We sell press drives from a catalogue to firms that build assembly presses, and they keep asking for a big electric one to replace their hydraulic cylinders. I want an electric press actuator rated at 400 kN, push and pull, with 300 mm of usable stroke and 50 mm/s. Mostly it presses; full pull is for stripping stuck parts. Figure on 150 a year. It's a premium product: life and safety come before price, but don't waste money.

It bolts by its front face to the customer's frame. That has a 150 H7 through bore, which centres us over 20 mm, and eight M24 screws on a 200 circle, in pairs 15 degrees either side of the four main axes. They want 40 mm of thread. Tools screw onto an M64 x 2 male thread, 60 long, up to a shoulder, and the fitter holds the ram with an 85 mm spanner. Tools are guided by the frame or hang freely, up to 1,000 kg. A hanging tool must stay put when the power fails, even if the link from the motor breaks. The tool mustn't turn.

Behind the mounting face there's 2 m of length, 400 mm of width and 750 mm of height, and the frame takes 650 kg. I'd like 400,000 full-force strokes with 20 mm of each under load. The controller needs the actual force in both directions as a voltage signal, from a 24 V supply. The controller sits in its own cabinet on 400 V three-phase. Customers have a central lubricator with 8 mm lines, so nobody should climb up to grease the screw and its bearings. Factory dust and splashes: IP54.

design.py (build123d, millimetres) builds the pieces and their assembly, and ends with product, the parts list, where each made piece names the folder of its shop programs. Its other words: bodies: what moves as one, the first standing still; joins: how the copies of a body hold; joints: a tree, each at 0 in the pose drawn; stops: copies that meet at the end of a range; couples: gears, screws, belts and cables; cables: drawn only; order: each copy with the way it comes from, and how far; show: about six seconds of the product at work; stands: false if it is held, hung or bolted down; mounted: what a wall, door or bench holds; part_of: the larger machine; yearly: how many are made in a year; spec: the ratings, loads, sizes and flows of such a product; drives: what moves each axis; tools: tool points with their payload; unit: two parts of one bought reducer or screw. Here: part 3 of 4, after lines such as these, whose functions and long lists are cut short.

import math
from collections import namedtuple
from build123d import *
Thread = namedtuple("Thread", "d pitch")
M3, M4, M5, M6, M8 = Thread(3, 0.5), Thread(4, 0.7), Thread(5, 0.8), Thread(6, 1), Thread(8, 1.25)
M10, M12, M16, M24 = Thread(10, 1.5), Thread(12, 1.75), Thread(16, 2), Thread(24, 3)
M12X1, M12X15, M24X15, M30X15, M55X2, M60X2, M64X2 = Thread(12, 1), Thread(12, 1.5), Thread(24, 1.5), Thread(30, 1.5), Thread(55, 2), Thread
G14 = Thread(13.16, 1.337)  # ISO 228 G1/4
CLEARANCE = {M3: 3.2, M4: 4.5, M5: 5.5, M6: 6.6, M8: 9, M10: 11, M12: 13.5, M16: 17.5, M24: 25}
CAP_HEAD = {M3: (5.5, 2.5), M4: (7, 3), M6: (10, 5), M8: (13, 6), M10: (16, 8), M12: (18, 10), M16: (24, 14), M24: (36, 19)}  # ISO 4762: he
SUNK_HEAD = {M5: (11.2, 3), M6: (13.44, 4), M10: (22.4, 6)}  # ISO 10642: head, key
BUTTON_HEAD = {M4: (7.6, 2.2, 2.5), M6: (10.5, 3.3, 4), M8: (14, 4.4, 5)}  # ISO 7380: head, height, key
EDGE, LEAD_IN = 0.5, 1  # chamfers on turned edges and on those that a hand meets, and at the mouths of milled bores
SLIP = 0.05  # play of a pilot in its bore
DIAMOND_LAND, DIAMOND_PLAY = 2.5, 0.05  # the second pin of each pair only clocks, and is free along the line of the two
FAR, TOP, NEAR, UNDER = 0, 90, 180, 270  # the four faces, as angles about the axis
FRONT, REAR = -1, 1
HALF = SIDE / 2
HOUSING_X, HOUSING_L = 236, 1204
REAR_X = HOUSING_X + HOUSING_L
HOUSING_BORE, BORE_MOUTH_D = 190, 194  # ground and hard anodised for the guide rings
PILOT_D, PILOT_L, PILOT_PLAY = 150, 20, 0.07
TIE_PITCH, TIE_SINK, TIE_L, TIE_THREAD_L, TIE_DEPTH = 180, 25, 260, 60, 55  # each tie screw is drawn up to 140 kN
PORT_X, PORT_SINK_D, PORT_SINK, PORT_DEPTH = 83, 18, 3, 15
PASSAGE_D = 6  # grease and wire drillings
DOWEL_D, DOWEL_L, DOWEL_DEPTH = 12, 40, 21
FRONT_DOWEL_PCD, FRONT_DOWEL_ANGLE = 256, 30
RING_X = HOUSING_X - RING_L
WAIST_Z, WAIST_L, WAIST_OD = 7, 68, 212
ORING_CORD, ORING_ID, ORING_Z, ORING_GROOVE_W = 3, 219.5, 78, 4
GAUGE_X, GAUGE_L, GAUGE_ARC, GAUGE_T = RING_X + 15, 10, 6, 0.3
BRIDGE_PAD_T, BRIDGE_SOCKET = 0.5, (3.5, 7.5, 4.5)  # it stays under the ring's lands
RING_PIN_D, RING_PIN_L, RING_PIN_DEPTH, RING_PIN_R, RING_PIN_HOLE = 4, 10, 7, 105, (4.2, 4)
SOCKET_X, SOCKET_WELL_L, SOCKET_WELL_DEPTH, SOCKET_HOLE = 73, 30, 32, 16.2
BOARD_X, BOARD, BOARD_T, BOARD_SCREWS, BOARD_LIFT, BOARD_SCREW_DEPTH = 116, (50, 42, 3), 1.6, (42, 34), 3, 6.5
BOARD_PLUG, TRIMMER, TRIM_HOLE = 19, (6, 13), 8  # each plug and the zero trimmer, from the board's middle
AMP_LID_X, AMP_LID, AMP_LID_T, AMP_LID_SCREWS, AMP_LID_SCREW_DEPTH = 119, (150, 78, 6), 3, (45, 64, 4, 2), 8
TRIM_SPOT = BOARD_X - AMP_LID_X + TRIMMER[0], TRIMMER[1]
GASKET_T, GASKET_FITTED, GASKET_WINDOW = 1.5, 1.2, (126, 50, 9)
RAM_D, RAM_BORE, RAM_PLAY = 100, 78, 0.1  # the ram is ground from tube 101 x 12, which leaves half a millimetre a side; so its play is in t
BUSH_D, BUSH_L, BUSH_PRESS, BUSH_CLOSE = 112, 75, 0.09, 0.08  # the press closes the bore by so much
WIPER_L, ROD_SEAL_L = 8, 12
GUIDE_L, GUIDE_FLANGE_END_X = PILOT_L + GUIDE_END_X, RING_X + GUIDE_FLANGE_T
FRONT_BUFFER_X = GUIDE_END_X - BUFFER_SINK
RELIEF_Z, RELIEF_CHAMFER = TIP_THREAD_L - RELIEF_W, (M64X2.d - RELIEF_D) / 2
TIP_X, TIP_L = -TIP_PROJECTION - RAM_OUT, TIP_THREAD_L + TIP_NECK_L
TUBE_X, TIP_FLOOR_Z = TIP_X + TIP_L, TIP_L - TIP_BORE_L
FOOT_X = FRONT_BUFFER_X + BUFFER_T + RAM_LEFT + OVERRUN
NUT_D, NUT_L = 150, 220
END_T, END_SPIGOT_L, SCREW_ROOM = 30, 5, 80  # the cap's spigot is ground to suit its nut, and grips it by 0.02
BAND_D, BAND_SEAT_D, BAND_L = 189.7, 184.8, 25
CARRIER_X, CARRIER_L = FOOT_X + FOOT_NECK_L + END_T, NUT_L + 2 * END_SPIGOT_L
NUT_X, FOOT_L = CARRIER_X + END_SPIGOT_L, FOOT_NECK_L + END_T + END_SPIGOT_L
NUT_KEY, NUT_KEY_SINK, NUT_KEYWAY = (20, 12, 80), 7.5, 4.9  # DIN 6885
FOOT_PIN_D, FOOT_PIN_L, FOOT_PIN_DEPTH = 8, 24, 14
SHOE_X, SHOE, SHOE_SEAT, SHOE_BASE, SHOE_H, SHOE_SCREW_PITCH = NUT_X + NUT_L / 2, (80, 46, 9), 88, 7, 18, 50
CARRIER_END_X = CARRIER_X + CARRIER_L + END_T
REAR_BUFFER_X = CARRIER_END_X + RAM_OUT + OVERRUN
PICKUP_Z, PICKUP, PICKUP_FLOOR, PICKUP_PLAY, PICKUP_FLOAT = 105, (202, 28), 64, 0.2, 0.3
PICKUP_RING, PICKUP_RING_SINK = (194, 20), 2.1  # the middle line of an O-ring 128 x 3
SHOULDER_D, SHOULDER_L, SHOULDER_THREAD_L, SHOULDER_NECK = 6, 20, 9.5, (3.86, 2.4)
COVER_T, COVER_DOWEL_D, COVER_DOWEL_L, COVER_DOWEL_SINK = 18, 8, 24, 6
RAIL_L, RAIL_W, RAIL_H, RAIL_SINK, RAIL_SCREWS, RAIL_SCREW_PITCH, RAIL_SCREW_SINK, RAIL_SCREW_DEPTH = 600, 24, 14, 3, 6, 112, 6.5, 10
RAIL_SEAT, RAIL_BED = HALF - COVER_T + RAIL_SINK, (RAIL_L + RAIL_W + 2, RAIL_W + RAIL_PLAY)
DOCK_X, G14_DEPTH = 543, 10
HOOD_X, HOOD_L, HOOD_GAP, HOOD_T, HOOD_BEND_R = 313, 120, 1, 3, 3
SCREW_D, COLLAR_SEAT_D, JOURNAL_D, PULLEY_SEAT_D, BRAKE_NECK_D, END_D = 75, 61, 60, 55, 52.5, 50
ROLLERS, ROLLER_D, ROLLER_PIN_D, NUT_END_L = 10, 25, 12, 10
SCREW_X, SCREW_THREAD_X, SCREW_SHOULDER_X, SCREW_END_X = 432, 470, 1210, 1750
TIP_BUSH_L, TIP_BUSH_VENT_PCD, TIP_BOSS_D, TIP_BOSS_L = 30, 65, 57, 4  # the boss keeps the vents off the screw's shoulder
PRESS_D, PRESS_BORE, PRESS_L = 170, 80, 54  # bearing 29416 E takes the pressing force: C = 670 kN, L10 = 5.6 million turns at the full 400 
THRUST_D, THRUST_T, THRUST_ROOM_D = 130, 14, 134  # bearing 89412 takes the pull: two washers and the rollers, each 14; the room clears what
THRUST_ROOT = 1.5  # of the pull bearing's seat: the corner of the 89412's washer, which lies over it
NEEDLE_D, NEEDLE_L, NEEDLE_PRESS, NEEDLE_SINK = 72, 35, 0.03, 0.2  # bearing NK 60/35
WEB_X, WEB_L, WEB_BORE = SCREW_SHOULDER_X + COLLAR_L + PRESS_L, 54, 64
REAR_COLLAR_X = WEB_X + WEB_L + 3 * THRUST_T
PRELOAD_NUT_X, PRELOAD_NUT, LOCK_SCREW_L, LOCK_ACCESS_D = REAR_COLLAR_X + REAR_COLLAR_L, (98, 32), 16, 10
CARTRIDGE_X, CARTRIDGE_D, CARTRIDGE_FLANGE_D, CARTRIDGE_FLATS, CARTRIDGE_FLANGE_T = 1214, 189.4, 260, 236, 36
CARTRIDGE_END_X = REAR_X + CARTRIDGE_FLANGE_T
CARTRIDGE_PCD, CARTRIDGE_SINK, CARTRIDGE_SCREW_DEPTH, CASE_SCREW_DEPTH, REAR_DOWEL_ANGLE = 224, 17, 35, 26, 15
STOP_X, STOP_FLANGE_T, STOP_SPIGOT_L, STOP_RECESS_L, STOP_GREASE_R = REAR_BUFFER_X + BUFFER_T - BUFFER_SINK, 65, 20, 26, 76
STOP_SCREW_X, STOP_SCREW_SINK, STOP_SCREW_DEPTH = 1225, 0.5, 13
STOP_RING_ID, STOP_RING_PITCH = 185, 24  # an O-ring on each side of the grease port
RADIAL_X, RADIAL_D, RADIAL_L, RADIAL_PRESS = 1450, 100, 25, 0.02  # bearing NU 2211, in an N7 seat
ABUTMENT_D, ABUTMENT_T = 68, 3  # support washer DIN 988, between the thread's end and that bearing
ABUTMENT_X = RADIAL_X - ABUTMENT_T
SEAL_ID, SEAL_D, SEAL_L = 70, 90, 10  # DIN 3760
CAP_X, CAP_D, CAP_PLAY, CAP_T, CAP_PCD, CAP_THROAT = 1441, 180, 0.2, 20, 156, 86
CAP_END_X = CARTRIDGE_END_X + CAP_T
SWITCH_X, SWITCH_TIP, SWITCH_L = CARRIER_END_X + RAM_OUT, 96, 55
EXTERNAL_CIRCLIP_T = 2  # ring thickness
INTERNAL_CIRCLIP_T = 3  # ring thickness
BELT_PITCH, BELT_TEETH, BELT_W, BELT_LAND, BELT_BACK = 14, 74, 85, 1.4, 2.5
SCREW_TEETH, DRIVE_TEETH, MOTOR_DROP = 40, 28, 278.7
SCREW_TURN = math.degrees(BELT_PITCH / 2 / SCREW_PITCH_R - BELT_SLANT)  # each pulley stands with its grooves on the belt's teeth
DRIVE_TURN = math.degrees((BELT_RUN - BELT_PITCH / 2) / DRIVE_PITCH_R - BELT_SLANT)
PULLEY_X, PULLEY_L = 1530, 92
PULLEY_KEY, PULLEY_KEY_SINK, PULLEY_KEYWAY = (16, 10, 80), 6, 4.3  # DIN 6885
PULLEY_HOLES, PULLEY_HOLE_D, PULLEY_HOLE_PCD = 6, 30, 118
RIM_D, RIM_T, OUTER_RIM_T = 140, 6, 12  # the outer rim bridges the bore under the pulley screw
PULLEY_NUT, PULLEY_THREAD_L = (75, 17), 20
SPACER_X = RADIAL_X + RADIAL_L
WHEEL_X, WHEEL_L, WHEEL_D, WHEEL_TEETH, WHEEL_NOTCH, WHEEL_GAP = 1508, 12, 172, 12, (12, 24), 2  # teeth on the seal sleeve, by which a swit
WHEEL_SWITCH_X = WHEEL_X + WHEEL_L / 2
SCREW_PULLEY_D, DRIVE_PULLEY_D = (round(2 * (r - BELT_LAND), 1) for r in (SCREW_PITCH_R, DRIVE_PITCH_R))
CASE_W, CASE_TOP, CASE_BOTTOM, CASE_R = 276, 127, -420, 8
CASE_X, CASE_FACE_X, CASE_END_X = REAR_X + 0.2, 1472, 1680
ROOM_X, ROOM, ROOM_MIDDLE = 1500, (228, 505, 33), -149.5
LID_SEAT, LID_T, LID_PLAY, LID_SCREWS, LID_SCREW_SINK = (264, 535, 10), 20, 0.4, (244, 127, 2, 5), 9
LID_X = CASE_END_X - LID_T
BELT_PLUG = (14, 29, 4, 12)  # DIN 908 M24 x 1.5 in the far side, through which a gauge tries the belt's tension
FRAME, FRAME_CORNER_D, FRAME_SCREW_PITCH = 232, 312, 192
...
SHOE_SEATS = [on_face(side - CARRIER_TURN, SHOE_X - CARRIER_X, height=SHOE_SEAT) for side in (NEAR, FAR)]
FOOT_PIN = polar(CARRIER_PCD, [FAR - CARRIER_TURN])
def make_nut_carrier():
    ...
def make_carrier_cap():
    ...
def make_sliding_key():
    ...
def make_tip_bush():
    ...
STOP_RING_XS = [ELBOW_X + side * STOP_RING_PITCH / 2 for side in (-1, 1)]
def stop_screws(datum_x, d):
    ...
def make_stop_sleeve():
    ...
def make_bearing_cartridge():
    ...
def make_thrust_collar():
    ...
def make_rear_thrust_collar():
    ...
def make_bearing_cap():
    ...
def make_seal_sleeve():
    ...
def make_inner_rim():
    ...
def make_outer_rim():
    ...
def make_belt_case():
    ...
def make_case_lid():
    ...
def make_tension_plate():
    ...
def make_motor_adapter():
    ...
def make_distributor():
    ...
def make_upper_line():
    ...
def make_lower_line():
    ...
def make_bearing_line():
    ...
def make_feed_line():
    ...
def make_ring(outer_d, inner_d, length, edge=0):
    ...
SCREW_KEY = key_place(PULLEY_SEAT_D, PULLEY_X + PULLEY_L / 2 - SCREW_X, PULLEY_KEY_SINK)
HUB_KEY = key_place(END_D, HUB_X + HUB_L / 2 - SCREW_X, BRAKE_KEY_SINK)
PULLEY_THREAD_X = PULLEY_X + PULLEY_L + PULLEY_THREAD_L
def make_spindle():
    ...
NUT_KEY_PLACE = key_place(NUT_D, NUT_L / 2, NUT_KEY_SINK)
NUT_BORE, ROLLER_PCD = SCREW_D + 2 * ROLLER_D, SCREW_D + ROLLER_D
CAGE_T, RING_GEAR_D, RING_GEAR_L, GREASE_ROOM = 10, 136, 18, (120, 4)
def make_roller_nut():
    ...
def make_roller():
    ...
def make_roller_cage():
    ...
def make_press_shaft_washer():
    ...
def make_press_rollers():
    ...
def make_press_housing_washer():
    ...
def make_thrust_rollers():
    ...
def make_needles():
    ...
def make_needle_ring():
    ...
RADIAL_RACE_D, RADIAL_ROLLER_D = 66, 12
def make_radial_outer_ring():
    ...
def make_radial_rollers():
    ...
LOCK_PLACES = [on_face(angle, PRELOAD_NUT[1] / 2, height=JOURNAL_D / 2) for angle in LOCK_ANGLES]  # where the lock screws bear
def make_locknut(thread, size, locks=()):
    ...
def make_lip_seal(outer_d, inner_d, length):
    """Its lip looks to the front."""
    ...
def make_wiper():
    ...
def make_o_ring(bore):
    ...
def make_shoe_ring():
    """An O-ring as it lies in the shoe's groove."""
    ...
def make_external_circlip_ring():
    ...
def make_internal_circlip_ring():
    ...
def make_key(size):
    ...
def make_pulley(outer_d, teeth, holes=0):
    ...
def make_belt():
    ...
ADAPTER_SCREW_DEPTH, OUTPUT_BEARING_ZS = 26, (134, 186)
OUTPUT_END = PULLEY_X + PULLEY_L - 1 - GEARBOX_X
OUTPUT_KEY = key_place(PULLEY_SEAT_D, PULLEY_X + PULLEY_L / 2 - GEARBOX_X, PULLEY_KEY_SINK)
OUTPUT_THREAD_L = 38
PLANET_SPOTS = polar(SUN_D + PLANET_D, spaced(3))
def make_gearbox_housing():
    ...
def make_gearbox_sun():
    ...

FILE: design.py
def make_gearbox_carrier():
    cheek, shoulder = 2 * PLANET_D + 12, PULLEY_X - RIM_T - GEARBOX_X
    with BuildPart() as carrier:
        revolve(ring_section(cheek, SUN_D + 1, PLANET_Z - 11, 10), Axis.Z)
        with Locations(*on_end(PLANET_SPOTS, PLANET_Z - 1, REAR)):
            Cylinder(PLANET_PIN_D / 2, PLANET_L + 2, align=UP)
        rear = PLANET_Z + PLANET_L + 1
        revolve(polygon_section([(0, rear), (cheek, rear), (cheek, rear + 20), (OUTPUT_D, rear + 20), (OUTPUT_D, shoulder), (PULLEY_SEAT_D, shoulder),
                                 (PULLEY_SEAT_D, OUTPUT_END - 1), (PULLEY_SEAT_D - 2, OUTPUT_END), (0, OUTPUT_END)]), Axis.Z)
        extrude(keyway(OUTPUT_KEY, PULLEY_KEY), PULLEY_KEY[1], mode=Mode.SUBTRACT)
        with Locations((0, 0, OUTPUT_END)):
            plain_hole(M16.d, OUTPUT_THREAD_L)
    return carrier.part


MOTOR_KEY_PLACE = key_place(MOTOR_SHAFT_D, MOTOR_SHAFT_L - 4 - MOTOR_KEY[2] / 2, MOTOR_KEY_SINK)
MOTOR_BEARING_ZS = MOTOR_ROOM[0] - MOTOR_BEARING[1], MOTOR_ROOM[1]
RESOLVER_Z = -MOTOR_L - MOTOR_CAP_L + 8
RESOLVER_WAY = SIGNAL_SIDE, -26  # its lead passes the rear shield here


def make_motor_housing():
    with BuildPart() as housing:
        extrude(square_section(FRAME, FRAME_CORNER_D), -MOTOR_FLANGE_T)
        fillet(housing.edges().filter_by(Axis.Z), MOTOR_CORNER_R)
        with BuildSketch(Plane.XY.offset(-MOTOR_FLANGE_T)) as body:  # ribbed profile
            Rectangle(MOTOR_W, 2 * MOTOR_NOTCH)
            Rectangle(2 * MOTOR_NOTCH, MOTOR_W)
            chamfer(body.vertices(), MOTOR_RIB)
        extrude(amount=MOTOR_FLANGE_T - MOTOR_L)
        chamfer(housing.faces().sort_by(Axis.Z)[0].edges(), 3)
        with Locations((0, 0, -MOTOR_L)):  # rear shield, and the cap over the resolver
            Cylinder(MOTOR_SHIELD_D / 2, MOTOR_SHIELD_L, align=DOWN)
            Cylinder(MOTOR_CAP_D / 2, MOTOR_CAP_L, align=DOWN)
        fillet(housing.faces().sort_by(Axis.Z)[0].edges(), MOTOR_CAP_R)
        with BuildSketch(on_face(UNDER, PAD_Z + PAD_L / 2, height=PAD_DROP)):  # pad of the sockets
            RectangleRounded(PAD_L, PAD_W, 4)
        extrude(amount=MOTOR_W / 2 - PAD_DROP)
        Cylinder((MOTOR_PILOT_D - SLIP) / 2, ADAPTER_RECESS - 2, align=UP)
        with Locations((0, 0, ADAPTER_RECESS)):
            plain_hole(ROTOR_SHAFT_D + 2, ADAPTER_RECESS + MOTOR_L + 2)
        revolve(ring_section(STATOR_D, ROTOR_SHAFT_D, MOTOR_ROOM[0], MOTOR_ROOM[1] - MOTOR_ROOM[0]), Axis.Z, mode=Mode.SUBTRACT)
        for z in MOTOR_BEARING_ZS:
            revolve(ring_section(MOTOR_BEARING[0], ROTOR_SHAFT_D, z, MOTOR_BEARING[1]), Axis.Z, mode=Mode.SUBTRACT)
        with Locations((0, 0, -MOTOR_L)):
            plain_hole(RESOLVER[0], -MOTOR_L - RESOLVER_Z)
        with Locations((*RESOLVER_WAY, MOTOR_ROOM[0])):
            plain_hole(10, MOTOR_ROOM[0] - RESOLVER_Z - 10)
        with Locations(*[Location((side, -PAD_DROP, SOCKET_Z), (90, 0, 0)) for side in (POWER_SIDE, SIGNAL_SIDE)]):
            plain_hole(18, PAD_DROP / 2)
        with Locations(*FRAME_HOLES):
            plain_hole(CLEARANCE[M16], MOTOR_FLANGE_T)
    return housing.part


def make_motor_rotor():
    with BuildPart() as rotor:
        revolve(polygon_section([(0, RESOLVER_Z + 2), (RESOLVER[1] - 2, RESOLVER_Z + 2), (RESOLVER[1] - 2, -MOTOR_L), (ROTOR_SHAFT_D, -MOTOR_L), (ROTOR_SHAFT_D, STATOR_Z),
                                 (STATOR_BORE - 2, STATOR_Z), (STATOR_BORE - 2, STATOR_Z + STATOR_L), (ROTOR_SHAFT_D, STATOR_Z + STATOR_L), (ROTOR_SHAFT_D, 0),
                                 (MOTOR_SHAFT_D, 0), (MOTOR_SHAFT_D, MOTOR_SHAFT_L - 1), (MOTOR_SHAFT_D - 2, MOTOR_SHAFT_L), (0, MOTOR_SHAFT_L)]), Axis.Z)
        extrude(keyway(MOTOR_KEY_PLACE, MOTOR_KEY), MOTOR_KEY[1], mode=Mode.SUBTRACT)
    return rotor.part


def make_angled_socket(width, rise, reach):
    """A motor's angled socket: its foot on z = 0, its mouth toward +x."""
    with BuildPart() as socket:
        with BuildSketch():
            RectangleRounded(width + 4, width + 4, width / 8)
        extrude(amount=width / 7)
        with BuildSketch():
            RectangleRounded(width, width, width / 4)
        extrude(amount=rise + width / 2 + 1)
        fillet(socket.faces().sort_by(Axis.Z)[-1].edges(), width / 8)
        with BuildSketch(Plane.XZ.offset(width / 2), Plane.XZ.offset(-width / 2)):  # seam of the cover, across each side
            with Locations((0, rise)):
                Rectangle(width * math.sqrt(2), SEAM, rotation=45)
        extrude(amount=SEAM, both=True, mode=Mode.SUBTRACT)
        with BuildSketch(Plane.YZ.offset(-width / 2)):  # and along its back
            with Locations((0, rise - width / 2)):
                Rectangle(width, SEAM)
        extrude(amount=SEAM, mode=Mode.SUBTRACT)
        with Locations(Location((0, 0, rise), (0, 90, 0))):
            Cylinder(width / 2 - 2, reach, align=UP)
            with Locations((0, 0, 0.55 * reach), (0, 0, 0.82 * reach)):
                Cylinder(width / 2 + 1, 0.16 * reach, align=UP)
            with Locations((0, 0, reach)):
                plain_hole(width - 10, 0.3 * reach)
        Cylinder(9, rise, align=UP, mode=Mode.SUBTRACT)
    return socket.part


def make_brake_flange():
    with BuildPart() as flange:
        revolve(half_section([(BRAKE_D, BRAKE_RIM_L)], [(BRAKE_BORE, BRAKE_FLANGE_T), (ARMATURE_ROOM_D, BRAKE_RIM_L - BRAKE_FLANGE_T)]), Axis.Z)
        revolve(ring_section(BRAKE_PILOT_D - SLIP, BRAKE_BORE, -ADAPTER_RECESS, ADAPTER_RECESS + 1), Axis.Z)
        with Locations(*on_end(BRAKE_HOLES, BRAKE_RIM_L, REAR)):
            plain_hole(CLEARANCE[M12], BRAKE_RIM_L)
    return flange.part


BRAKE_LEAD = -58, MAGNET_Z + COIL[2] - 6  # height and place of the coil's lead


def make_brake_body():
    with BuildPart() as body:
        with Locations((0, 0, BRAKE_RIM_L)):
            Cylinder(BRAKE_D / 2, BRAKE_L - BRAKE_RIM_L, align=UP)
        with Locations((-BRAKE_FLAT, 0, BRAKE_FLAT_Z)):  # the flat on the near side
            Box(BRAKE_D / 2, BRAKE_D, BRAKE_L, align=(Align.MAX, Align.CENTER, Align.MIN), mode=Mode.SUBTRACT)
        chamfer(body.faces().sort_by(Axis.Z)[-1].edges(), 2)
        with Locations((-BRAKE_FLAT - BRAKE_LUG[0], BRAKE_LEAD[0], BRAKE_L - 2)):  # socket of coil and release switch
            Box(2 * BRAKE_LUG[0], *BRAKE_LUG[1:], align=(Align.MIN, Align.CENTER, Align.MAX))
        with Locations((0, 0, MAGNET_Z)):
            plain_hole(ARMATURE_ROOM_D, MAGNET_Z)
        revolve(ring_section(*COIL[:2], MAGNET_Z, COIL[2]), Axis.Z, mode=Mode.SUBTRACT)
        with Locations(*on_end(polar(SPRING_PCD, spaced(6)), MAGNET_Z, FRONT)):
            plain_hole(SPRING[0] + 1, SPRING[1] - AIR_GAP)
        with Locations(Location((-BRAKE_FLAT - BRAKE_LUG[0], *BRAKE_LEAD), (0, -90, 0))):
            plain_hole(8, BRAKE_FLAT - 30)
        with Locations((0, 0, BRAKE_L)):
            plain_hole(BRAKE_BORE, BRAKE_L)
            with Locations(*BRAKE_HOLES):
                counterbored_hole(M12, BRAKE_L, BRAKE_SINK)
    return body.part


def make_brake_rotor():
    with BuildPart() as rotor:
        revolve(half_section([(HUB_D, HUB_L)], [(END_D, HUB_L)], 0.3), Axis.Z)
        revolve(ring_section(DISC_D, HUB_D, CASE_END_X + BRAKE_FLANGE_T - HUB_X, DISC_T), Axis.Z)
        hub_keyway(BRAKE_KEY[0], END_D / 2 + 3.8, HUB_L)
    return rotor.part


def make_brake_cap():
    with BuildPart() as cap:
        Cylinder(BRAKE_BORE / 2 + 4, 2, align=UP)
        revolve(ring_section(BRAKE_BORE, BRAKE_BORE - 4, -10, 10), Axis.Z)
    return cap.part


# ---- Bought: sensors and fittings

def make_strain_gauge():
    with BuildPart() as gauge:
        revolve(ring_section(WAIST_OD + 2 * GAUGE_T, WAIST_OD, -GAUGE_L / 2, GAUGE_L), Axis.Z, GAUGE_ARC)
    return gauge.part


def make_bridge_socket():
    """On a pad that follows the ring's waist; it looks along x."""
    with BuildPart() as socket:
        revolve(ring_section(WAIST_OD + 2 * BRIDGE_PAD_T, WAIST_OD, -GAUGE_L / 2, GAUGE_L), Axis.Z, GAUGE_ARC)
        with Locations(on_face(GAUGE_ARC / 2, 0, height=WAIST_OD / 2 + BRIDGE_PAD_T / 2)):
            Box(*BRIDGE_SOCKET, align=UP)
            with Locations((0, 0, 1)):
                Box(BRIDGE_SOCKET[0] - 1, BRIDGE_SOCKET[1] - 1, BRIDGE_SOCKET[2], align=UP, mode=Mode.SUBTRACT)
    return socket.part


def make_signal_socket():
    with BuildPart() as socket:  # M12 A-coded, IEC 61076-2-101
        Cylinder(10, 4, align=UP)
        Cylinder(8, 15, align=DOWN)
        with Locations((0, 0, 4)):
            plain_hole(12, 9)
        with Locations((0, 0, -5)):
            Cylinder(4.2, 8.5, align=UP)
    return socket.part


def make_trim_plug():
    with BuildPart() as plug:
        with Locations((0, 0, AMP_LID_T)):
            Cylinder(TRIM_HOLE / 2 + 2.5, 1.5, align=UP)
        Cylinder(TRIM_HOLE / 2, AMP_LID_T, align=UP)
        Cone(TRIM_HOLE / 2 - 1, TRIM_HOLE / 2 + 0.6, 2.5, align=DOWN)  # barb
    return plug.part


def make_thin_nut(d, across, height):
    with BuildPart() as nut:
        with BuildSketch():
            RegularPolygon(across / 2, 6, major_radius=False)
            Circle(d / 2, mode=Mode.SUBTRACT)
        extrude(amount=height)
    return nut.part


def make_reference_switch():
    with BuildPart() as switch:
        revolve(half_section([(M12X1.d, SWITCH_L - 10), (10, 10)], []), Axis.Z)
        with Locations((0, 0, SWITCH_L)):  # M12 plug
            plain_hole(8.4, 8)
    return switch.part


def make_screw_plug(thread, length, collar_d, collar_t, key):
    with BuildPart() as plug:
        Cylinder(thread.d / 2, length, align=DOWN)
        Cylinder(collar_d / 2, collar_t, align=UP)
        with BuildSketch(Plane.XY.offset(collar_t)):
            RegularPolygon(key / 2, 6, major_radius=False)
        extrude(amount=-key, mode=Mode.SUBTRACT)
    return plug.part


def make_vent():
    with BuildPart() as vent:
        with BuildSketch():
            RegularPolygon(17 / 2, 6, major_radius=False)
        extrude(amount=6)
        Cylinder(6.5, 12, align=UP)
        Cylinder(G14.d / 2, STUD_L, align=DOWN)
        with Locations((0, 0, 10)):
            plain_hole(PASSAGE_D, 10 + STUD_L)
    return vent.part


def make_nipple():
    with BuildPart() as nipple:
        with BuildSketch():
            RegularPolygon(NIPPLE_HEX / 2, 6, major_radius=False)
        extrude(amount=NIPPLE_L)
        with Locations((0, 0, -STUD_L)):
            Cylinder(G14.d / 2, NIPPLE_L + 2 * STUD_L, align=UP)
            Cylinder(PASSAGE_D / 2, NIPPLE_L + 2 * STUD_L, align=UP, mode=Mode.SUBTRACT)
    return nipple.part


def make_valve():
    length = VALVE_L + VALVE_NUT_L
    with BuildPart() as valve:
        with BuildSketch():
            RegularPolygon(VALVE_HEX / 2, 6, major_radius=False)
            Circle(VALVE_HEX / 2 + 1.2, mode=Mode.INTERSECT)
        extrude(amount=VALVE_L - 6)
        revolve(half_section([(VALVE_HEX - 2, VALVE_L), (VALVE_NUT_HEX - 4, VALVE_NUT_L)], [], 1), Axis.Z)
        with BuildSketch(Plane.XY.offset(VALVE_L + 3)):  # compression nut
            RegularPolygon(VALVE_NUT_HEX / 2, 6, major_radius=False)
        extrude(amount=VALVE_NUT_L - 9)
        Cylinder(G14.d / 2, G14_DEPTH, align=UP, mode=Mode.SUBTRACT)
        with Locations((0, 0, length)):
            plain_hole(LINE_D, LINE_INSERT)
            plain_hole(PASSAGE_D, length)
    return valve.part


def make_union():
    nut_l = LINE_INSERT + 1
    with BuildPart() as union:
        Cylinder(UNION_HEX / 2 - 1.5, UNION_L, align=UP)
        with BuildSketch(Plane.XY, Plane.XY.offset(UNION_L - nut_l)):  # compression nuts
            RegularPolygon(UNION_HEX / 2, 6, major_radius=False)
        extrude(amount=nut_l)
        with BuildSketch(Plane.XY.offset(UNION_L / 2)):
            RegularPolygon(UNION_HEX / 2, 6, major_radius=False)
        extrude(amount=3, both=True)
        with Locations(*on_end([(0, 0)], 0, FRONT), (0, 0, UNION_L)):
            plain_hole(LINE_D, LINE_INSERT)
            plain_hole(PASSAGE_D, UNION_L)
    return union.part


def make_elbow_stud():
    with BuildPart() as stud:
        with BuildSketch():
            RegularPolygon(ELBOW_HEX / 2, 6, major_radius=False)
        extrude(amount=6)
        Cylinder(G14.d / 2, STUD_L, align=DOWN)
        Cylinder(4.5, 10, align=UP)
        with Locations((0, 0, 10)):
            plain_hole(PASSAGE_D, 10 + STUD_L)
    return stud.part

def make_elbow_body():
    with BuildPart() as body:
        with Locations((0, 0, 6)):
            Cylinder(ELBOW_D / 2, ELBOW_LIFT + 4, align=UP)
        fillet(body.faces().sort_by(Axis.Z)[-1].edges(), 3)
        with Locations(Location((ELBOW_REACH, 0, ELBOW_LIFT), (0, 90, 0))):
            Cylinder(LINE_D / 2 + 2, 4, align=DOWN)
            with Locations((0, 0, -4)):
                Cylinder(ELBOW_D / 2 - 2, ELBOW_REACH - 4, align=DOWN)
            plain_hole(LINE_D, LINE_INSERT)
            plain_hole(PASSAGE_D - 1, ELBOW_REACH)
        Cylinder(4.5, 10, align=UP, mode=Mode.SUBTRACT)
        Cylinder(PASSAGE_D / 2, ELBOW_LIFT + 3, align=UP, mode=Mode.SUBTRACT)
    return body.part


def make_clip():
    with BuildPart() as clip:
        with BuildSketch(Plane.XZ):
            Rectangle(CLIP_END, CLIP_LEGS, align=(Align.MIN, Align.MIN))
            with Locations((0, CLIP_LIFT)):
                Circle(CLIP_LIFT)
                Circle(LINE_D / 2, mode=Mode.SUBTRACT)
            with Locations((0, CLIP_T)):  # it opens between its legs
                Rectangle(CLIP_END, CLIP_LEGS - 2 * CLIP_T, align=(Align.MIN, Align.MIN), mode=Mode.SUBTRACT)
        extrude(amount=CLIP_W / 2, both=True)
        fillet(clip.edges().filter_by(Axis.Z).group_by(Axis.X)[-1], 0.4 * CLIP_W)
        with Locations((CLIP_SCREW, 0, CLIP_LEGS)):
            plain_hole(CLEARANCE[M6], CLIP_LEGS)
    return clip.part


# ---- Bought: fasteners

def key_socket(key, z):
    with BuildSketch(Plane.XY.offset(z)) as socket:
        RegularPolygon(key / 2, 6, major_radius=False)
    return socket.sketch


def make_cap_screw(thread, length):
    head, key = CAP_HEAD[thread]
    with BuildPart() as screw:
        Cylinder(head / 2, thread.d, align=UP)
        chamfer(screw.edges().group_by(Axis.Z)[-1], thread.d / 12)
        Cylinder(thread.d / 2, length, align=DOWN)
        chamfer(screw.edges().group_by(Axis.Z)[0], min(0.6, thread.d / 8))
        extrude(key_socket(key, thread.d), -0.55 * thread.d, mode=Mode.SUBTRACT)
    return screw.part


def make_sunk_screw(thread, length):
    head, key = SUNK_HEAD[thread]
    with BuildPart() as screw:
        revolve(polygon_section([(0, 0), (head, 0), (thread.d, (thread.d - head) / 2), (thread.d, 0.6 - length), (thread.d - 1.2, -length), (0, -length)]), Axis.Z)
        extrude(key_socket(key, 0), -0.44 * thread.d, mode=Mode.SUBTRACT)
    return screw.part


def make_button_screw(thread, length):
    head, height, key = BUTTON_HEAD[thread]
    with BuildPart() as screw:
        with BuildSketch(Plane.XZ):
            with BuildLine():
                Polyline((0.65 * key, height), (0, height), (0, -length), (thread.d / 2 - 0.5, -length), (thread.d / 2, 0.5 - length), (thread.d / 2, 0), (head / 2, 0), (head / 2, 0.15 * height))
                RadiusArc((head / 2, 0.15 * height), (0.65 * key, height), -0.6 * head)
            make_face()
        revolve(axis=Axis.Z)
        extrude(key_socket(key, height), -0.6 * height, mode=Mode.SUBTRACT)
    return screw.part


def make_set_screw(thread, length):
    with BuildPart() as screw:
        Cylinder(thread.d / 2, length, align=DOWN)
        extrude(key_socket(thread.d / 2, 0), -0.4 * thread.d, mode=Mode.SUBTRACT)
    return screw.part


def make_dowel(d, length):
    with BuildPart() as dowel:
        revolve(half_section([(d, length)], [], d / 10), Axis.Z)
    return dowel.part


def make_diamond_pin(d, length):
    """Its shank is the lower half; its head bears only along y."""
    head = d - DIAMOND_PLAY
    with BuildPart() as pin:
        revolve(polygon_section([(0, 0), (0.8 * d, 0), (d, d / 10), (d, length / 2), (head, length / 2), (head, length - d / 10), (0.8 * head, length), (0, length)]), Axis.Z)
        with BuildSketch(Plane.XY.offset(length / 2)):
            Circle(d)
            Polygon((0.4 * d, 0), (DIAMOND_LAND / 2, d / 2), (-DIAMOND_LAND / 2, d / 2), (-0.4 * d, 0), (-DIAMOND_LAND / 2, -d / 2), (DIAMOND_LAND / 2, -d / 2), align=None, mode=Mode.SUBTRACT)
        extrude(amount=length / 2, mode=Mode.SUBTRACT)
    return pin.part


def make_shoulder_screw():
    head, key, height = 10, 3, 4.5
    with BuildPart() as screw:
        revolve(polygon_section([(0, -SHOULDER_THREAD_L), (M5.d - 1, -SHOULDER_THREAD_L), (M5.d, 0.5 - SHOULDER_THREAD_L), (M5.d, -SHOULDER_NECK[1]), (SHOULDER_NECK[0], -SHOULDER_NECK[1]), (SHOULDER_NECK[0], 0),
                                 (SHOULDER_D, 0), (SHOULDER_D, SHOULDER_L), (head, SHOULDER_L), (head, SHOULDER_L + height - 0.4), (head - 0.8, SHOULDER_L + height), (0, SHOULDER_L + height)]), Axis.Z)
        extrude(key_socket(key, SHOULDER_L + height), -0.8 * key, mode=Mode.SUBTRACT)
    return screw.part


# ---- Assembly

RAM_AXIS = Location(Plane((0, 0, AXIS_HEIGHT), x_dir=(0, 1, 0), z_dir=(1, 0, 0)))
MOTOR_AXIS = RAM_AXIS * Pos(0, -MOTOR_DROP)
FLIP = Rot(0, 180, 0)
WASHER_T = 3


def on_ram(x, turn=0):
    return RAM_AXIS * Location((0, 0, x), (0, 0, turn))


def on_motor(x, turn=0):
    return MOTOR_AXIS * Location((0, 0, x), (0, 0, turn))


def each(frame, places, piece):
    return [frame * place * piece for place in places]


def along(*xs):
    return [Pos(0, 0, x) for x in xs]


def line_start(line):
    return Pos(line[0][0]) * Pos(0, 0, AXIS_HEIGHT)


if __name__ == "__main__":
    carrier, nut, spindle = on_ram(CARRIER_X, CARRIER_TURN), on_ram(NUT_X, CARRIER_TURN), on_ram(SCREW_X, SCREW_TURN)
    gearbox, output, motor, brake = on_motor(GEARBOX_X), on_motor(GEARBOX_X, DRIVE_TURN), on_motor(ADAPTER_X), on_ram(CASE_END_X)
    foot, press_bearing = on_ram(FOOT_X), on_ram(WEB_X - PRESS_L)
    end_pins = [[Rot(0, 0, FRONT_DOWEL_ANGLE) * place for place in on_end(polar(FRONT_DOWEL_PCD, spaced(2)), HOUSING_X + DOWEL_L / 2, FRONT)],
                [Rot(0, 0, REAR_DOWEL_ANGLE) * place for place in on_end(polar(CARTRIDGE_PCD, spaced(2)), REAR_X - DOWEL_L / 2, REAR)]]
    cover_pins = [[cover * Pos(*spot, -COVER_DOWEL_SINK - COVER_DOWEL_L) for spot in COVER_DOWELS] for cover in COVER_PLACES]
    rails = [cover * Pos(0, 0, RAIL_SEAT - HALF) * FLIP for cover in COVER_PLACES]
    clips = CLIP_PLACES + CASE_CLIP_PLACES
    elbows = DOCK_PLACES + [on_face(TOP, ELBOW_X) * Rot(0, 0, 180)]
    outlets = [SPLITTER_PLACES[0] * OUTLETS[0], SPLITTER_PLACES[0] * OUTLETS[1], SPLITTER_PLACES[1] * OUTLETS[1]]
    inlets = [splitter * INLET for splitter in SPLITTER_PLACES]
    socket = on_face(UNDER, SOCKET_X, height=HALF + GASKET_FITTED)
    valve, m8x35, m16x50, washer = make_valve(), make_cap_screw(M8, 35), make_cap_screw(M16, 50), make_ring(30, 17, WASHER_T)
    assembly = Compound(children=[
        on_ram(HOUSING_X) * make_housing(),  # Housing
        RAM_AXIS * make_front_block(),  # Front block
        on_ram(-PILOT_L) * make_guide_sleeve(),  # Guide sleeve
        *each(RAM_AXIS, along(0, FRONT_BUFFER_X - BUSH_L), make_guide_bush()),  # Guide bush
        on_ram(-PILOT_L) * make_wiper(),  # Wiper
        on_ram(WIPER_L + ROD_SEAL_L - PILOT_L) * FLIP * make_lip_seal(BUSH_D, RAM_D, ROD_SEAL_L),  # Rod seal
        *each(RAM_AXIS, along(FRONT_BUFFER_X, REAR_BUFFER_X), make_buffer()),  # Buffer
        *each(RAM_AXIS, on_end(GUIDE_HOLES, GUIDE_FLANGE_END_X, REAR), m8x35),  # Guide screw
        RAM_AXIS * on_face(TOP, PORT_X, height=HALF - PORT_SINK) * make_screw_plug(M12X15, 12, 17, PORT_SINK, 6),  # Port plug
        on_ram(RING_X) * make_force_ring(),  # Force ring
        on_ram(RING_X + ORING_Z + ORING_GROOVE_W / 2) * make_o_ring(ORING_ID),  # O-ring
        *each(RAM_AXIS, on_end(RING_PIN, RING_X - RING_PIN_DEPTH, REAR), make_dowel(RING_PIN_D, RING_PIN_L)),  # Ring pin
        on_ram(GAUGE_X, UNDER - GAUGE_ARC / 2) * make_bridge_socket(),  # Bridge socket
        *each(on_ram(GAUGE_X), [Rot(0, 0, a) for a in spaced(4, 45 - GAUGE_ARC / 2)], make_strain_gauge()),  # Strain gauge
        *each(RAM_AXIS, BOARD_SCREW_PLACES, make_ring(6, CLEARANCE[M3], BOARD_LIFT)),  # Board spacer
        RAM_AXIS * BOARD_PLACE * Pos(0, 0, BOARD_LIFT) * make_amplifier_board(),  # Amplifier board
        *each(RAM_AXIS, lifted(BOARD_SCREW_PLACES, BOARD_LIFT + BOARD_T), make_cap_screw(M3, 10)),  # Board screw
        RAM_AXIS * on_face(UNDER, AMP_LID_X) * make_lid_gasket(),  # Lid gasket
        RAM_AXIS * on_face(UNDER, AMP_LID_X, height=HALF + GASKET_FITTED) * make_amplifier_lid(),  # Amplifier lid
        RAM_AXIS * socket * Pos(0, 0, AMP_LID_T) * make_signal_socket(),  # Force socket
        RAM_AXIS * socket * FLIP * make_thin_nut(16, 19, 3),  # Socket nut
        RAM_AXIS * on_face(UNDER, AMP_LID_X, height=HALF + GASKET_FITTED) * Pos(*TRIM_SPOT) * make_trim_plug(),  # Trim plug
        *each(RAM_AXIS, lifted(AMP_LID_SCREW_PLACES, GASKET_FITTED + AMP_LID_T), make_cap_screw(M4, 10)),  # Amplifier screw
        *each(RAM_AXIS, on_end(TIE_HOLES, TIE_SINK, FRONT), make_cap_screw(M24, TIE_L)),  # Tie screw
        *each(RAM_AXIS, [pair[0] for pair in end_pins], make_dowel(DOWEL_D, DOWEL_L)),  # End dowel
        *each(RAM_AXIS, [pair[1] for pair in end_pins], make_diamond_pin(DOWEL_D, DOWEL_L)),  # End diamond pin

        on_ram(TIP_X) * make_ram_tip(),  # Ram tip
        on_ram(TUBE_X) * make_ram_tube(),  # Ram tube
        foot * make_ram_foot(),  # Ram foot
        *each(foot, lifted(PICKUP_SEATS, PICKUP_FLOAT), make_grease_shoe()),  # Grease shoe
        *each(foot, lifted(PICKUP_SEATS, (PICKUP_FLOAT + PICKUP_RING_SINK) / 2), make_shoe_ring()),  # Shoe O-ring
        *each(foot, [seat * Pos(*spot) for seat in PICKUP_SEATS for spot in PICKUP_HOLES], make_shoulder_screw()),  # Shoe screw
        carrier * make_nut_carrier(),  # Nut carrier
        *each(carrier, on_end(FOOT_PIN, FOOT_PIN_DEPTH, FRONT), make_dowel(FOOT_PIN_D, FOOT_PIN_L)),  # Foot pin
        on_ram(NUT_X + NUT_L) * make_carrier_cap(),  # Carrier cap
        *each(carrier, along(0, CARRIER_L - BAND_L), make_ring(BAND_D, BAND_SEAT_D, BAND_L, EDGE)),  # Guide ring
        *each(RAM_AXIS, on_end(CARRIER_HOLES, CARRIER_X - END_T, FRONT) + on_end(CARRIER_HOLES, CARRIER_END_X, REAR), make_cap_screw(M10, 50)),  # Carrier screw
        *each(carrier, SHOE_SEATS, make_sliding_key()),  # Sliding key
        *each(carrier, [seat * Pos(*spot, SHOE_BASE) for seat in SHOE_SEATS for spot in SHOE_HOLES], make_sunk_screw(M6, 16)),  # Key screw
        nut * NUT_KEY_PLACE * make_key(NUT_KEY),  # Nut key
        nut * make_roller_nut(),  # Roller screw nut
        *each(nut, on_end(polar(ROLLER_PCD, spaced(ROLLERS)), NUT_END_L, REAR), make_roller()),  # Roller screw roller
        *each(nut, along(NUT_END_L, NUT_L - NUT_END_L - CAGE_T), make_roller_cage()),  # Roller screw cage
        *each(nut, along(NUT_END_L + CAGE_T, NUT_L - NUT_END_L - CAGE_T - RING_GEAR_L), make_ring(RING_GEAR_D, NUT_BORE, RING_GEAR_L)),  # Roller screw ring gear
        spindle * make_spindle(),  # Roller screw spindle
        on_ram(SCREW_THREAD_X) * FLIP * make_tip_bush(),  # Tip bush
        *each(RAM_AXIS, along(SCREW_THREAD_X - TIP_BUSH_L - EXTERNAL_CIRCLIP_T, HUB_X + HUB_L), make_external_circlip_ring()),  # Shaft circlip

        on_ram(STOP_X) * make_stop_sleeve(),  # Stop sleeve
        *each(RAM_AXIS, along(*STOP_RING_XS), make_o_ring(STOP_RING_ID)),  # Sleeve O-ring
        *each(RAM_AXIS, stop_screws(0, CARTRIDGE_D - 2 * STOP_SCREW_SINK), make_sunk_screw(M6, 20)),  # Stop screw
        on_ram(CARTRIDGE_X) * make_bearing_cartridge(),  # Bearing cartridge
        *each(RAM_AXIS, on_end(CARTRIDGE_HOLES, CARTRIDGE_END_X - CARTRIDGE_SINK, REAR), m16x50),  # Cartridge screw
        on_ram(SCREW_SHOULDER_X) * make_thrust_collar(),  # Thrust collar
        on_ram(REAR_COLLAR_X) * make_rear_thrust_collar(),  # Rear thrust collar
        press_bearing * make_press_shaft_washer(),  # Press bearing shaft washer
        press_bearing * make_press_rollers(),  # Press bearing rollers
        press_bearing * make_press_housing_washer(),  # Press bearing housing washer
        on_ram(WEB_X + WEB_L) * make_ring(THRUST_D, JOURNAL_D + 2, THRUST_T, THRUST_ROOT),  # Thrust bearing housing washer
        on_ram(WEB_X + WEB_L + THRUST_T) * make_thrust_rollers(),  # Thrust bearing rollers
        on_ram(REAR_COLLAR_X - THRUST_T) * make_ring(THRUST_D, JOURNAL_D, THRUST_T, 1),  # Thrust bearing shaft washer
        on_ram(WEB_X + NEEDLE_SINK) * make_needle_ring(),  # Needle bearing ring
        on_ram(WEB_X + NEEDLE_SINK) * make_needles(),  # Needle bearing needles
        on_ram(PRELOAD_NUT_X) * make_locknut(M60X2, PRELOAD_NUT, LOCK_PLACES),  # Preload nut
        *each(on_ram(PRELOAD_NUT_X), lifted(LOCK_PLACES, LOCK_SCREW_L), make_set_screw(M8, LOCK_SCREW_L)),  # Lock screw
        on_ram(ABUTMENT_X) * make_ring(ABUTMENT_D, PULLEY_SEAT_D + SLIP, ABUTMENT_T),  # Support washer
        on_ram(CAP_X) * make_bearing_cap(),  # Bearing cap
        *each(RAM_AXIS, on_end(CAP_HOLES, CAP_END_X, REAR), m8x35),  # Cap screw
        on_ram(RADIAL_X) * make_radial_outer_ring(),  # Radial bearing outer ring
        on_ram(RADIAL_X) * make_radial_rollers(),  # Radial bearing rollers
        on_ram(RADIAL_X) * make_ring(RADIAL_RACE_D, PULLEY_SEAT_D, RADIAL_L, EDGE),  # Radial bearing inner ring
        on_ram(RADIAL_X - INTERNAL_CIRCLIP_T) * make_internal_circlip_ring(),  # Bore circlip
        on_ram(CAP_END_X - SEAL_L) * make_lip_seal(SEAL_D, SEAL_ID, SEAL_L),  # Shaft seal
        on_ram(SPACER_X) * make_seal_sleeve(),  # Seal sleeve

        *each(RAM_AXIS, COVER_PLACES, make_side_cover()),  # Side cover
        *each(RAM_AXIS, rails, make_guide_rail()),  # Guide rail
        *each(RAM_AXIS, [rail * Pos(*spot, RAIL_H - RAIL_SCREW_SINK) for rail in rails for spot in RAIL_HOLES], make_cap_screw(M6, 16)),  # Rail screw
        *each(RAM_AXIS, [cover * Pos(*spot) for cover in COVER_PLACES for spot in COVER_HOLES], make_sunk_screw(M10, 35)),  # Cover screw
        *each(RAM_AXIS, [pair[0] for pair in cover_pins], make_dowel(COVER_DOWEL_D, COVER_DOWEL_L)),  # Cover dowel
        *each(RAM_AXIS, [pair[1] for pair in cover_pins], make_diamond_pin(COVER_DOWEL_D, COVER_DOWEL_L)),  # Cover diamond pin
        *each(on_ram(HOOD_X), [Rot(0, 0, a) for a in spaced(2)], make_front_corner_cover()),  # Front corner cover
        *each(on_ram(HOOD_X + HOOD_L + HOOD_GAP), [Rot(0, 0, a) for a in spaced(2)], make_rear_corner_cover()),  # Rear corner cover
        *each(RAM_AXIS, lifted(HOOD_SCREW_PLACES, HOOD_T), make_button_screw(M8, 16)),  # Corner screw
        *each(RAM_AXIS, VENT_PLACES, make_vent()),  # Vent
        RAM_AXIS * on_face(TOP, LABEL_X) * make_rating_plate(),  # Rating plate
        *each(RAM_AXIS * on_face(TOP, LABEL_X), [Pos(*spot, LABEL_T) for spot in LABEL_HOLES], make_button_screw(M4, 8)),  # Plate screw
        RAM_AXIS * on_face(FAR, SWITCH_X, height=SWITCH_TIP) * make_reference_switch(),  # Reference switch
        RAM_AXIS * on_face(TOP, WHEEL_SWITCH_X, height=WHEEL_D / 2 + WHEEL_GAP) * make_reference_switch(),  # Wheel switch
        *each(RAM_AXIS, [SWITCH_PLACE, WHEEL_SWITCH_PLACE], make_thin_nut(M12X1.d, 17, 4)),  # Switch nut

        on_ram(CASE_X) * make_belt_case(),  # Belt case
        *each(RAM_AXIS, on_end(CASE_HOLES, ROOM_X, REAR), washer),  # Case washer
        *each(RAM_AXIS, on_end(CASE_HOLES, ROOM_X + WASHER_T, REAR), m16x50),  # Case screw
        on_ram(LID_X) * make_case_lid(),  # Case lid
        *each(RAM_AXIS, on_end(LID_HOLES, CASE_END_X - LID_SCREW_SINK, REAR), make_cap_screw(M8, 25)),  # Lid screw
        on_motor(ROOM_X) * make_tension_plate(),  # Tension plate
        RAM_AXIS * JACK_PLACE * make_cap_screw(M10, 55),  # Jack screw
        RAM_AXIS * BELT_PORT * make_screw_plug(M24X15, *BELT_PLUG),  # Belt plug
        *each(spindle, [SCREW_KEY], make_key(PULLEY_KEY)),  # Screw key
        on_ram(PULLEY_X, SCREW_TURN) * make_pulley(SCREW_PULLEY_D, SCREW_TEETH, PULLEY_HOLES),  # Screw pulley
        on_ram(PULLEY_X + PULLEY_L) * make_locknut(M55X2, PULLEY_NUT),  # Pulley nut
        output * OUTPUT_KEY * make_key(PULLEY_KEY),  # Output key
        on_motor(PULLEY_X - RIM_T) * make_inner_rim(),  # Inner rim
        on_motor(PULLEY_X, DRIVE_TURN) * make_pulley(DRIVE_PULLEY_D, DRIVE_TEETH),  # Drive pulley
        on_motor(PULLEY_X + PULLEY_L) * make_outer_rim(),  # Outer rim
        on_motor(PULLEY_X + PULLEY_L + OUTER_RIM_T) * make_cap_screw(M16, 45),  # Pulley screw
        on_ram(PULLEY_X + (PULLEY_L - BELT_W) / 2, -90) * make_belt(),  # Belt

        gearbox * make_gearbox_housing(),  # Gearbox housing
        gearbox * make_gearbox_sun(),  # Gearbox sun
        gearbox * CLAMP_SCREW_PLACE * m8x35,  # Hub screw
        output * make_gearbox_carrier(),  # Gearbox carrier
        *each(output, on_end(PLANET_SPOTS, PLANET_Z, REAR), make_ring(PLANET_D - 0.2, PLANET_PIN_D, PLANET_L, EDGE)),  # Gearbox planet
        gearbox * make_ring(INPUT_BEARING[0], SUN_HUB_D + SLIP, INPUT_BEARING[1], 1),  # Gearbox input bearing
        *each(gearbox, along(*OUTPUT_BEARING_ZS), make_ring(OUTPUT_BEARING[0], OUTPUT_D + SLIP, OUTPUT_BEARING[1], 1)),  # Gearbox output bearing
        *each(MOTOR_AXIS, on_end(FRAME_HOLES, CASE_FACE_X - GEARBOX_FLANGE_T, FRONT), make_cap_screw(M16, 70)),  # Gearbox screw
        on_motor(ADAPTER_X) * make_motor_adapter(),  # Motor adapter
        *each(motor, on_end(ADAPTER_HOLES, ADAPTER_SINK, FRONT), make_cap_screw(M12, 90)),  # Adapter screw
        motor * ADAPTER_PORT * make_screw_plug(M30X15, *ADAPTER_PLUG),  # Adapter plug
        motor * make_motor_housing(),  # Motor housing
        motor * Pos(0, 0, STATOR_Z) * make_ring(STATOR_D, STATOR_BORE, STATOR_L),  # Motor stator
        *each(motor, along(STATOR_Z - WINDING_L, STATOR_Z + STATOR_L), make_ring(STATOR_D - 16, STATOR_BORE + 6, WINDING_L, 6)),  # Motor winding
        motor * make_motor_rotor(),  # Motor rotor
        *each(motor, along(*MOTOR_BEARING_ZS), make_ring(MOTOR_BEARING[0], ROTOR_SHAFT_D + SLIP, MOTOR_BEARING[1], 1)),  # Motor bearing
        motor * Pos(0, 0, RESOLVER_Z) * make_ring(*RESOLVER),  # Motor resolver
        motor * on_face(UNDER, SOCKET_Z, -POWER_SIDE, PAD_DROP) * make_angled_socket(*POWER_SOCKET),  # Motor power socket
        motor * on_face(UNDER, SOCKET_Z, -SIGNAL_SIDE, PAD_DROP) * make_angled_socket(*SIGNAL_SOCKET),  # Motor signal socket
        motor * MOTOR_KEY_PLACE * make_key(MOTOR_KEY),  # Motor key
        *each(motor, on_end(FRAME_HOLES, -MOTOR_FLANGE_T, FRONT), m16x50),  # Motor screw

        brake * make_brake_flange(),  # Brake flange
        brake * make_brake_body(),  # Brake body
        brake * Pos(0, 0, BRAKE_FLANGE_T + DISC_T) * make_ring(ARMATURE_D, BRAKE_BORE, ARMATURE_T),  # Brake armature
        brake * Pos(0, 0, MAGNET_Z + 2) * make_ring(*COIL[:2], COIL[2] - 2),  # Brake coil
        *each(brake, on_end(polar(SPRING_PCD, spaced(6)), MAGNET_Z - AIR_GAP, REAR), make_ring(SPRING[0], SPRING[0] - 7, SPRING[1])),  # Brake spring
        on_ram(HUB_X, SCREW_TURN) * make_brake_rotor(),  # Brake rotor
        spindle * HUB_KEY * make_key(BRAKE_KEY),  # Brake key
        *each(brake, on_end(BRAKE_HOLES, BRAKE_L - BRAKE_SINK, REAR), make_cap_screw(M12, 100)),  # Brake screw
        brake * Pos(0, 0, BRAKE_L) * make_brake_cap(),  # Dust cap

        *each(RAM_AXIS, SPLITTER_PLACES, make_distributor()),  # Distributor

        *each(RAM_AXIS, [splitter * Pos(SPLITTER_SCREW, 0, SPLITTER_H) for splitter in SPLITTER_PLACES], make_sunk_screw(M5, 45)),  # Distributor screw
        *each(RAM_AXIS, [splitter * CROSS_BORE for splitter in SPLITTER_PLACES], make_set_screw(M6, 6)),  # Cross plug
        RAM_AXIS * SPLITTER_PLACES[1] * OUTLETS[0] * make_screw_plug(G14, *OUTLET_PLUG),  # Outlet plug
        *each(RAM_AXIS, outlets + inlets, make_nipple()),  # Nipple
        *each(RAM_AXIS, lifted(outlets, NIPPLE_L), valve),  # Metering valve
        *each(RAM_AXIS, lifted(inlets, NIPPLE_L), valve),  # Inlet filter
        *each(RAM_AXIS, elbows, make_elbow_stud()),  # Elbow stud
        *each(RAM_AXIS, elbows, make_elbow_body()),  # Elbow body
        line_start(UPPER_LINE) * make_upper_line(),  # Upper line
        line_start(LOWER_LINE) * make_lower_line(),  # Lower line
        line_start(BEARING_LINE) * make_bearing_line(),  # Bearing line
        line_start(FEED_LINE) * make_feed_line(),  # Feed line
        RAM_AXIS * on_face(FAR, UNION_X, -FEED_UNDER, UNION_OUT - LINE_INSERT) * make_union(),  # Union
        *each(RAM_AXIS, clips, make_clip()),  # Clip
        *each(RAM_AXIS, [clip * Pos(CLIP_SCREW, 0, CLIP_LEGS) for clip in clips], make_button_screw(M6, 16)),  # Clip screw
    ])


# ---- Product

def copies(name, count=1, first=1):
    return [f"{name}-{k}" for k in range(first, first + count)]


def one(*names):
    return [f"{name}-1" for name in names]


def made(name, material, finish, **more):
    return {name: {"folder": name.lower().replace(" ", "_"), "material": material, "finish": finish, **more}}


def bought(what, finish, grams=None, material="steel", **more):
    return {"bought": what, "finish": finish, "material": material, **({"grams": grams} if grams else {}), **more}


def screw(standard, finish="blackened steel"):
    return {"bought": standard, "finish": finish}


def male(thread, z0, z1):
    return {"male": True, "d": thread.d, "pitch": thread.pitch, "from": [0, 0, z0], "to": [0, 0, z1]}


def female(thread, z0, z1, spot=(0, 0)):
    return {"male": False, "d": thread.d, "pitch": thread.pitch, "from": [*spot, z0], "to": [*spot, z1]}


def radial_thread(thread, place, length):
    return {**female(thread, 0, 0), "from": list((place * Pos(0, 0, length)).position), "to": list(place.position)}


def put(names, way, travel):
    return {"put": names, "from": way, "travel": travel}


def group(name, *steps):
    return {"group": name, "steps": list(steps)}


def turning(name, x, drop=0):
    return {"name": name, "type": "hinge", "on": "frame", "moves": name, "at": [x, 0, AXIS_HEIGHT - drop], "axis": [1, 0, 0]}


def cable(d, finish, frame, *points):
    """Points as (place, direction) in that frame."""
    return {"d": d, "finish": finish, "through": [["frame", list((frame * Pos(at)).position), list((frame * Pos(way)).position - frame.position)] for at, way in points]}


def motor_core(finish, x, z, *end):
    """A core of 10 mm2 from the power socket up into the motor."""
    return cable(CORE_D, finish, on_motor(ADAPTER_X), ((x, -PAD_DROP - POWER_SOCKET[1], z), (0, 1, 0)), ((x, -STATOR_D / 2, z), (0, 1, 0)), *end)


def phase_lead(finish, x, z):
    return motor_core(finish, x, z, ((2 * x - POWER_SIDE, -STATOR_BORE / 2 - 10 + z - SOCKET_Z, STATOR_Z - WINDING_L), (0, 0.3, 1)))


def earth_lead(x, z):
    return motor_core("green and yellow plastic", x, z, ((x, -STATOR_BORE / 2 - 14, MOTOR_ROOM[0]), (0, 0.3, -1)))


def bridge_lead(side):
    """From the upper gauge past the lower one, round the ring's waist to the pad of the bridge socket."""
    r = WAIST_OD / 2 + 1
    return cable(1.2, "white plastic", RAM_AXIS, *[((side * r * math.cos(math.radians(a)), r * math.sin(math.radians(a)), GAUGE_X), (side * math.sin(math.radians(a)), -math.cos(math.radians(a)), 0))
                                                   for a in range(45, -88, -22)])


GREEN, GREY, BLACK = "#0da397 paint", "#565658 paint", "#1e2020 paint"
STEEL, ALLOY, ALUMINIUM, BRONZE = "steel C45", "alloy steel 42CrMo4", "aluminium 6061-T6", "phosphor bronze"
STAINLESS, SHEET_STEEL, PLATE_STEEL, SHEET_ALUMINIUM, RUBBER = "stainless steel 304", "steel DC01", "structural steel S355", "aluminium 5052-H32", "rubber NBR"
RAM_STEEL, ACETAL = PLATE_STEEL, "acetal (POM)"  # the steel of hollow piston rods: it welds cold and stays tough beside the seam
ROLLER_SCREW = "planetary roller screw 75 x 10, 5 starts, ends machined, journal hardened and ground, nut with grease holes, static load 1240 kN"
GEARBOX = "planetary gearbox 8:1, 232 frame, 1100 N m"
MOTOR = "AC servo motor 400 V, 90 N m, 3500 rpm, 68 A, with resolver"
BRAKE = "spring-applied safety brake 800 N m, 24 V 120 W, with release switch"
PRESS = "spherical roller thrust bearing 29416 E, 80 x 170 x 54"
THRUST = "cylindrical roller thrust bearing 89412, 60 x 130 x 42"
NEEDLE = "needle roller bearing NK 60/35, 60 x 72 x 35"
RADIAL = "cylindrical roller bearing NU 2211, 55 x 100 x 25"
ELBOW = "high-pressure push-in elbow G1/4, 8 mm tube, swivelling"
SOCKET = "M12 panel socket, A-coded, 4 poles, M16x1.5 body, 4 A, IP67"
SWITCH = "inductive proximity switch M12x1, 24 V, 4 mm, with M12 plug"
M16X15 = Thread(16, 1.5)
CORE_D = 6
CORE_SPOTS = [(POWER_SIDE + x, SOCKET_Z + z) for x, z in polar(CORE_D * 1.6, spaced(4))]
GREASE_IN = [UNION_X, UNION_OUT + UNION_L - LINE_INSERT - 2, AXIS_HEIGHT + FEED_UNDER]
BEARING_GREASE_IN = [SPLITTER_X + VALVE_MOUTH, VALVE_OUT, AXIS_HEIGHT + FAR_SPLITTER_RISE]
APPROACH, PRESS_WAY = 150, 20
AHEAD, BEHIND, ABOVE, BELOW, NEAR_SIDE, FAR_SIDE = [-1, 0, 0], [1, 0, 0], [0, 0, 1], [0, 0, -1], [0, -1, 0], [0, 1, 0]
UPPER_CORNER, LOWER_CORNER = [0, 1, 1], [0, -1, -1]
NUT_PARTS = one("Roller screw nut") + copies("Roller screw roller", ROLLERS) + copies("Roller screw cage", 2) + copies("Roller screw ring gear", 2)
GEARBOX_PARTS = one("Gearbox housing", "Gearbox sun", "Gearbox carrier", "Gearbox input bearing") + copies("Gearbox planet", 3) + copies("Gearbox output bearing", 2)
MOTOR_PARTS = one("Motor housing", "Motor stator", "Motor rotor", "Motor resolver", "Motor power socket", "Motor signal socket") + copies("Motor winding", 2) + copies("Motor bearing", 2)
BRAKE_PARTS = one("Brake flange", "Brake body", "Brake armature", "Brake coil", "Brake rotor") + copies("Brake spring", 6)

product = {
    "name": "Electromechanical servo press 400 kN",
    "yearly": 150,
    "pieces": {
        **made("Housing", ALUMINIUM, GREEN, threads=[{"male": False, "d": M12X1.d, "pitch": M12X1.pitch, "from": [HALF, 0, SWITCH_X - HOUSING_X], "to": [HOUSING_BORE / 2, 0, SWITCH_X - HOUSING_X]}]),
        **made("Front block", STEEL, GREY),
        **made("Guide sleeve", STEEL, GREY),
        **made("Guide bush", BRONZE, "bronze"),
        **made("Buffer", RUBBER, "black rubber"),
        **made("Force ring", ALLOY, "bright steel"),
        **made("Amplifier board", "FR4", "green plastic"),
        **made("Lid gasket", RUBBER, "black rubber"),
        **made("Amplifier lid", STAINLESS, "stainless steel"),
        **made("Ram tip", RAM_STEEL, "chrome", threads=[male(M64X2, 0, RELIEF_Z)]),
        **made("Ram tube", RAM_STEEL, "chrome"),
        **made("Ram foot", RAM_STEEL, "bright steel"),
        **made("Grease shoe", ACETAL, "white plastic"),
        **made("Nut carrier", ALLOY, "bright steel"),
        **made("Carrier cap", ALLOY, "bright steel"),
        **made("Sliding key", BRONZE, "bronze"),
        **made("Tip bush", BRONZE, "bronze"),
        **made("Stop sleeve", ALUMINIUM, "aluminium"),
        **made("Bearing cartridge", STEEL, "bright steel"),
        **made("Thrust collar", ALLOY, "bright steel"),
        **made("Rear thrust collar", ALLOY, "bright steel"),
        **made("Bearing cap", STEEL, "bright steel"),
        **made("Seal sleeve", ALLOY, "bright steel"),
        **made("Side cover", ALUMINIUM, GREEN),
        **made("Guide rail", ALLOY, "bright steel"),
        **made("Front corner cover", SHEET_STEEL, GREEN),
        **made("Rear corner cover", SHEET_STEEL, GREEN),
        **made("Rating plate", SHEET_ALUMINIUM, "aluminium"),
        **made("Belt case", ALUMINIUM, GREY, threads=[{"male": False, "d": M12X1.d, "pitch": M12X1.pitch, "from": [0, CASE_TOP, WHEEL_SWITCH_X - CASE_X], "to": [0, ROOM_MIDDLE + ROOM[1] / 2, WHEEL_SWITCH_X - CASE_X]}]),
        **made("Case lid", ALUMINIUM, GREY),
        **made("Tension plate", STEEL, "blackened steel"),
        **made("Inner rim", PLATE_STEEL, "zinc steel"),
        **made("Outer rim", PLATE_STEEL, "zinc steel"),
        **made("Motor adapter", ALUMINIUM, "aluminium"),
        **made("Distributor", ALUMINIUM, "dark grey paint"),
        **made("Upper line", STAINLESS, "stainless steel"),
        **made("Lower line", STAINLESS, "stainless steel"),
        **made("Bearing line", STAINLESS, "stainless steel"),
        **made("Feed line", STAINLESS, "stainless steel"),

        "Roller screw spindle": bought(ROLLER_SCREW, "bright steel", 37000, threads=[male(M60X2, PRELOAD_NUT_X - 4 - SCREW_X, ABUTMENT_X - SCREW_X),
                                                                                   male(M55X2, PULLEY_X + PULLEY_L - 4 - SCREW_X, PULLEY_THREAD_X - SCREW_X)]),
        "Roller screw nut": bought(ROLLER_SCREW, "grey steel", 9300),
        "Roller screw roller": bought(ROLLER_SCREW, "bright steel", 700),
        "Roller screw cage": bought(ROLLER_SCREW, "grey steel", 480),
        "Roller screw ring gear": bought(ROLLER_SCREW, "bright steel", 320),
        "Gearbox housing": bought(GEARBOX, BLACK, 22000, threads=[female(M12, 0, ADAPTER_SCREW_DEPTH, spot) for spot in ADAPTER_HOLES]),
        "Gearbox sun": bought(GEARBOX, "bright steel", 2360, threads=[radial_thread(M8, CLAMP_SCREW_PLACE * Pos(0, 0, -CLAMP_SEAT - CLAMP_SLIT / 2), -CLAMP_THREAD_L)]),
        "Gearbox carrier": bought(GEARBOX, "bright steel", 8800, threads=[female(M16, OUTPUT_END, OUTPUT_END - OUTPUT_THREAD_L)]),
        "Gearbox planet": bought(GEARBOX, "grey steel", 1000),
        "Gearbox input bearing": bought(GEARBOX, "bright steel", 440),
        "Gearbox output bearing": bought(GEARBOX, "bright steel", 850),
        "Motor housing": bought(MOTOR, BLACK, 19000, "aluminium"),
        "Motor stator": bought(MOTOR, "grey steel", 34000, "electrical steel"),
        "Motor winding": bought(MOTOR, "copper", 2200, "copper"),
        "Motor rotor": bought(MOTOR, "bright steel", 19000),
        "Motor bearing": bought(MOTOR, "bright steel", 420),
        "Motor resolver": bought(MOTOR, "grey steel", 500),
        "Motor power socket": bought(MOTOR, "nickel", 600, "zinc"),
        "Motor signal socket": bought(MOTOR, "nickel", 150, "zinc"),
        "Brake flange": bought(BRAKE, GREY, 6900),
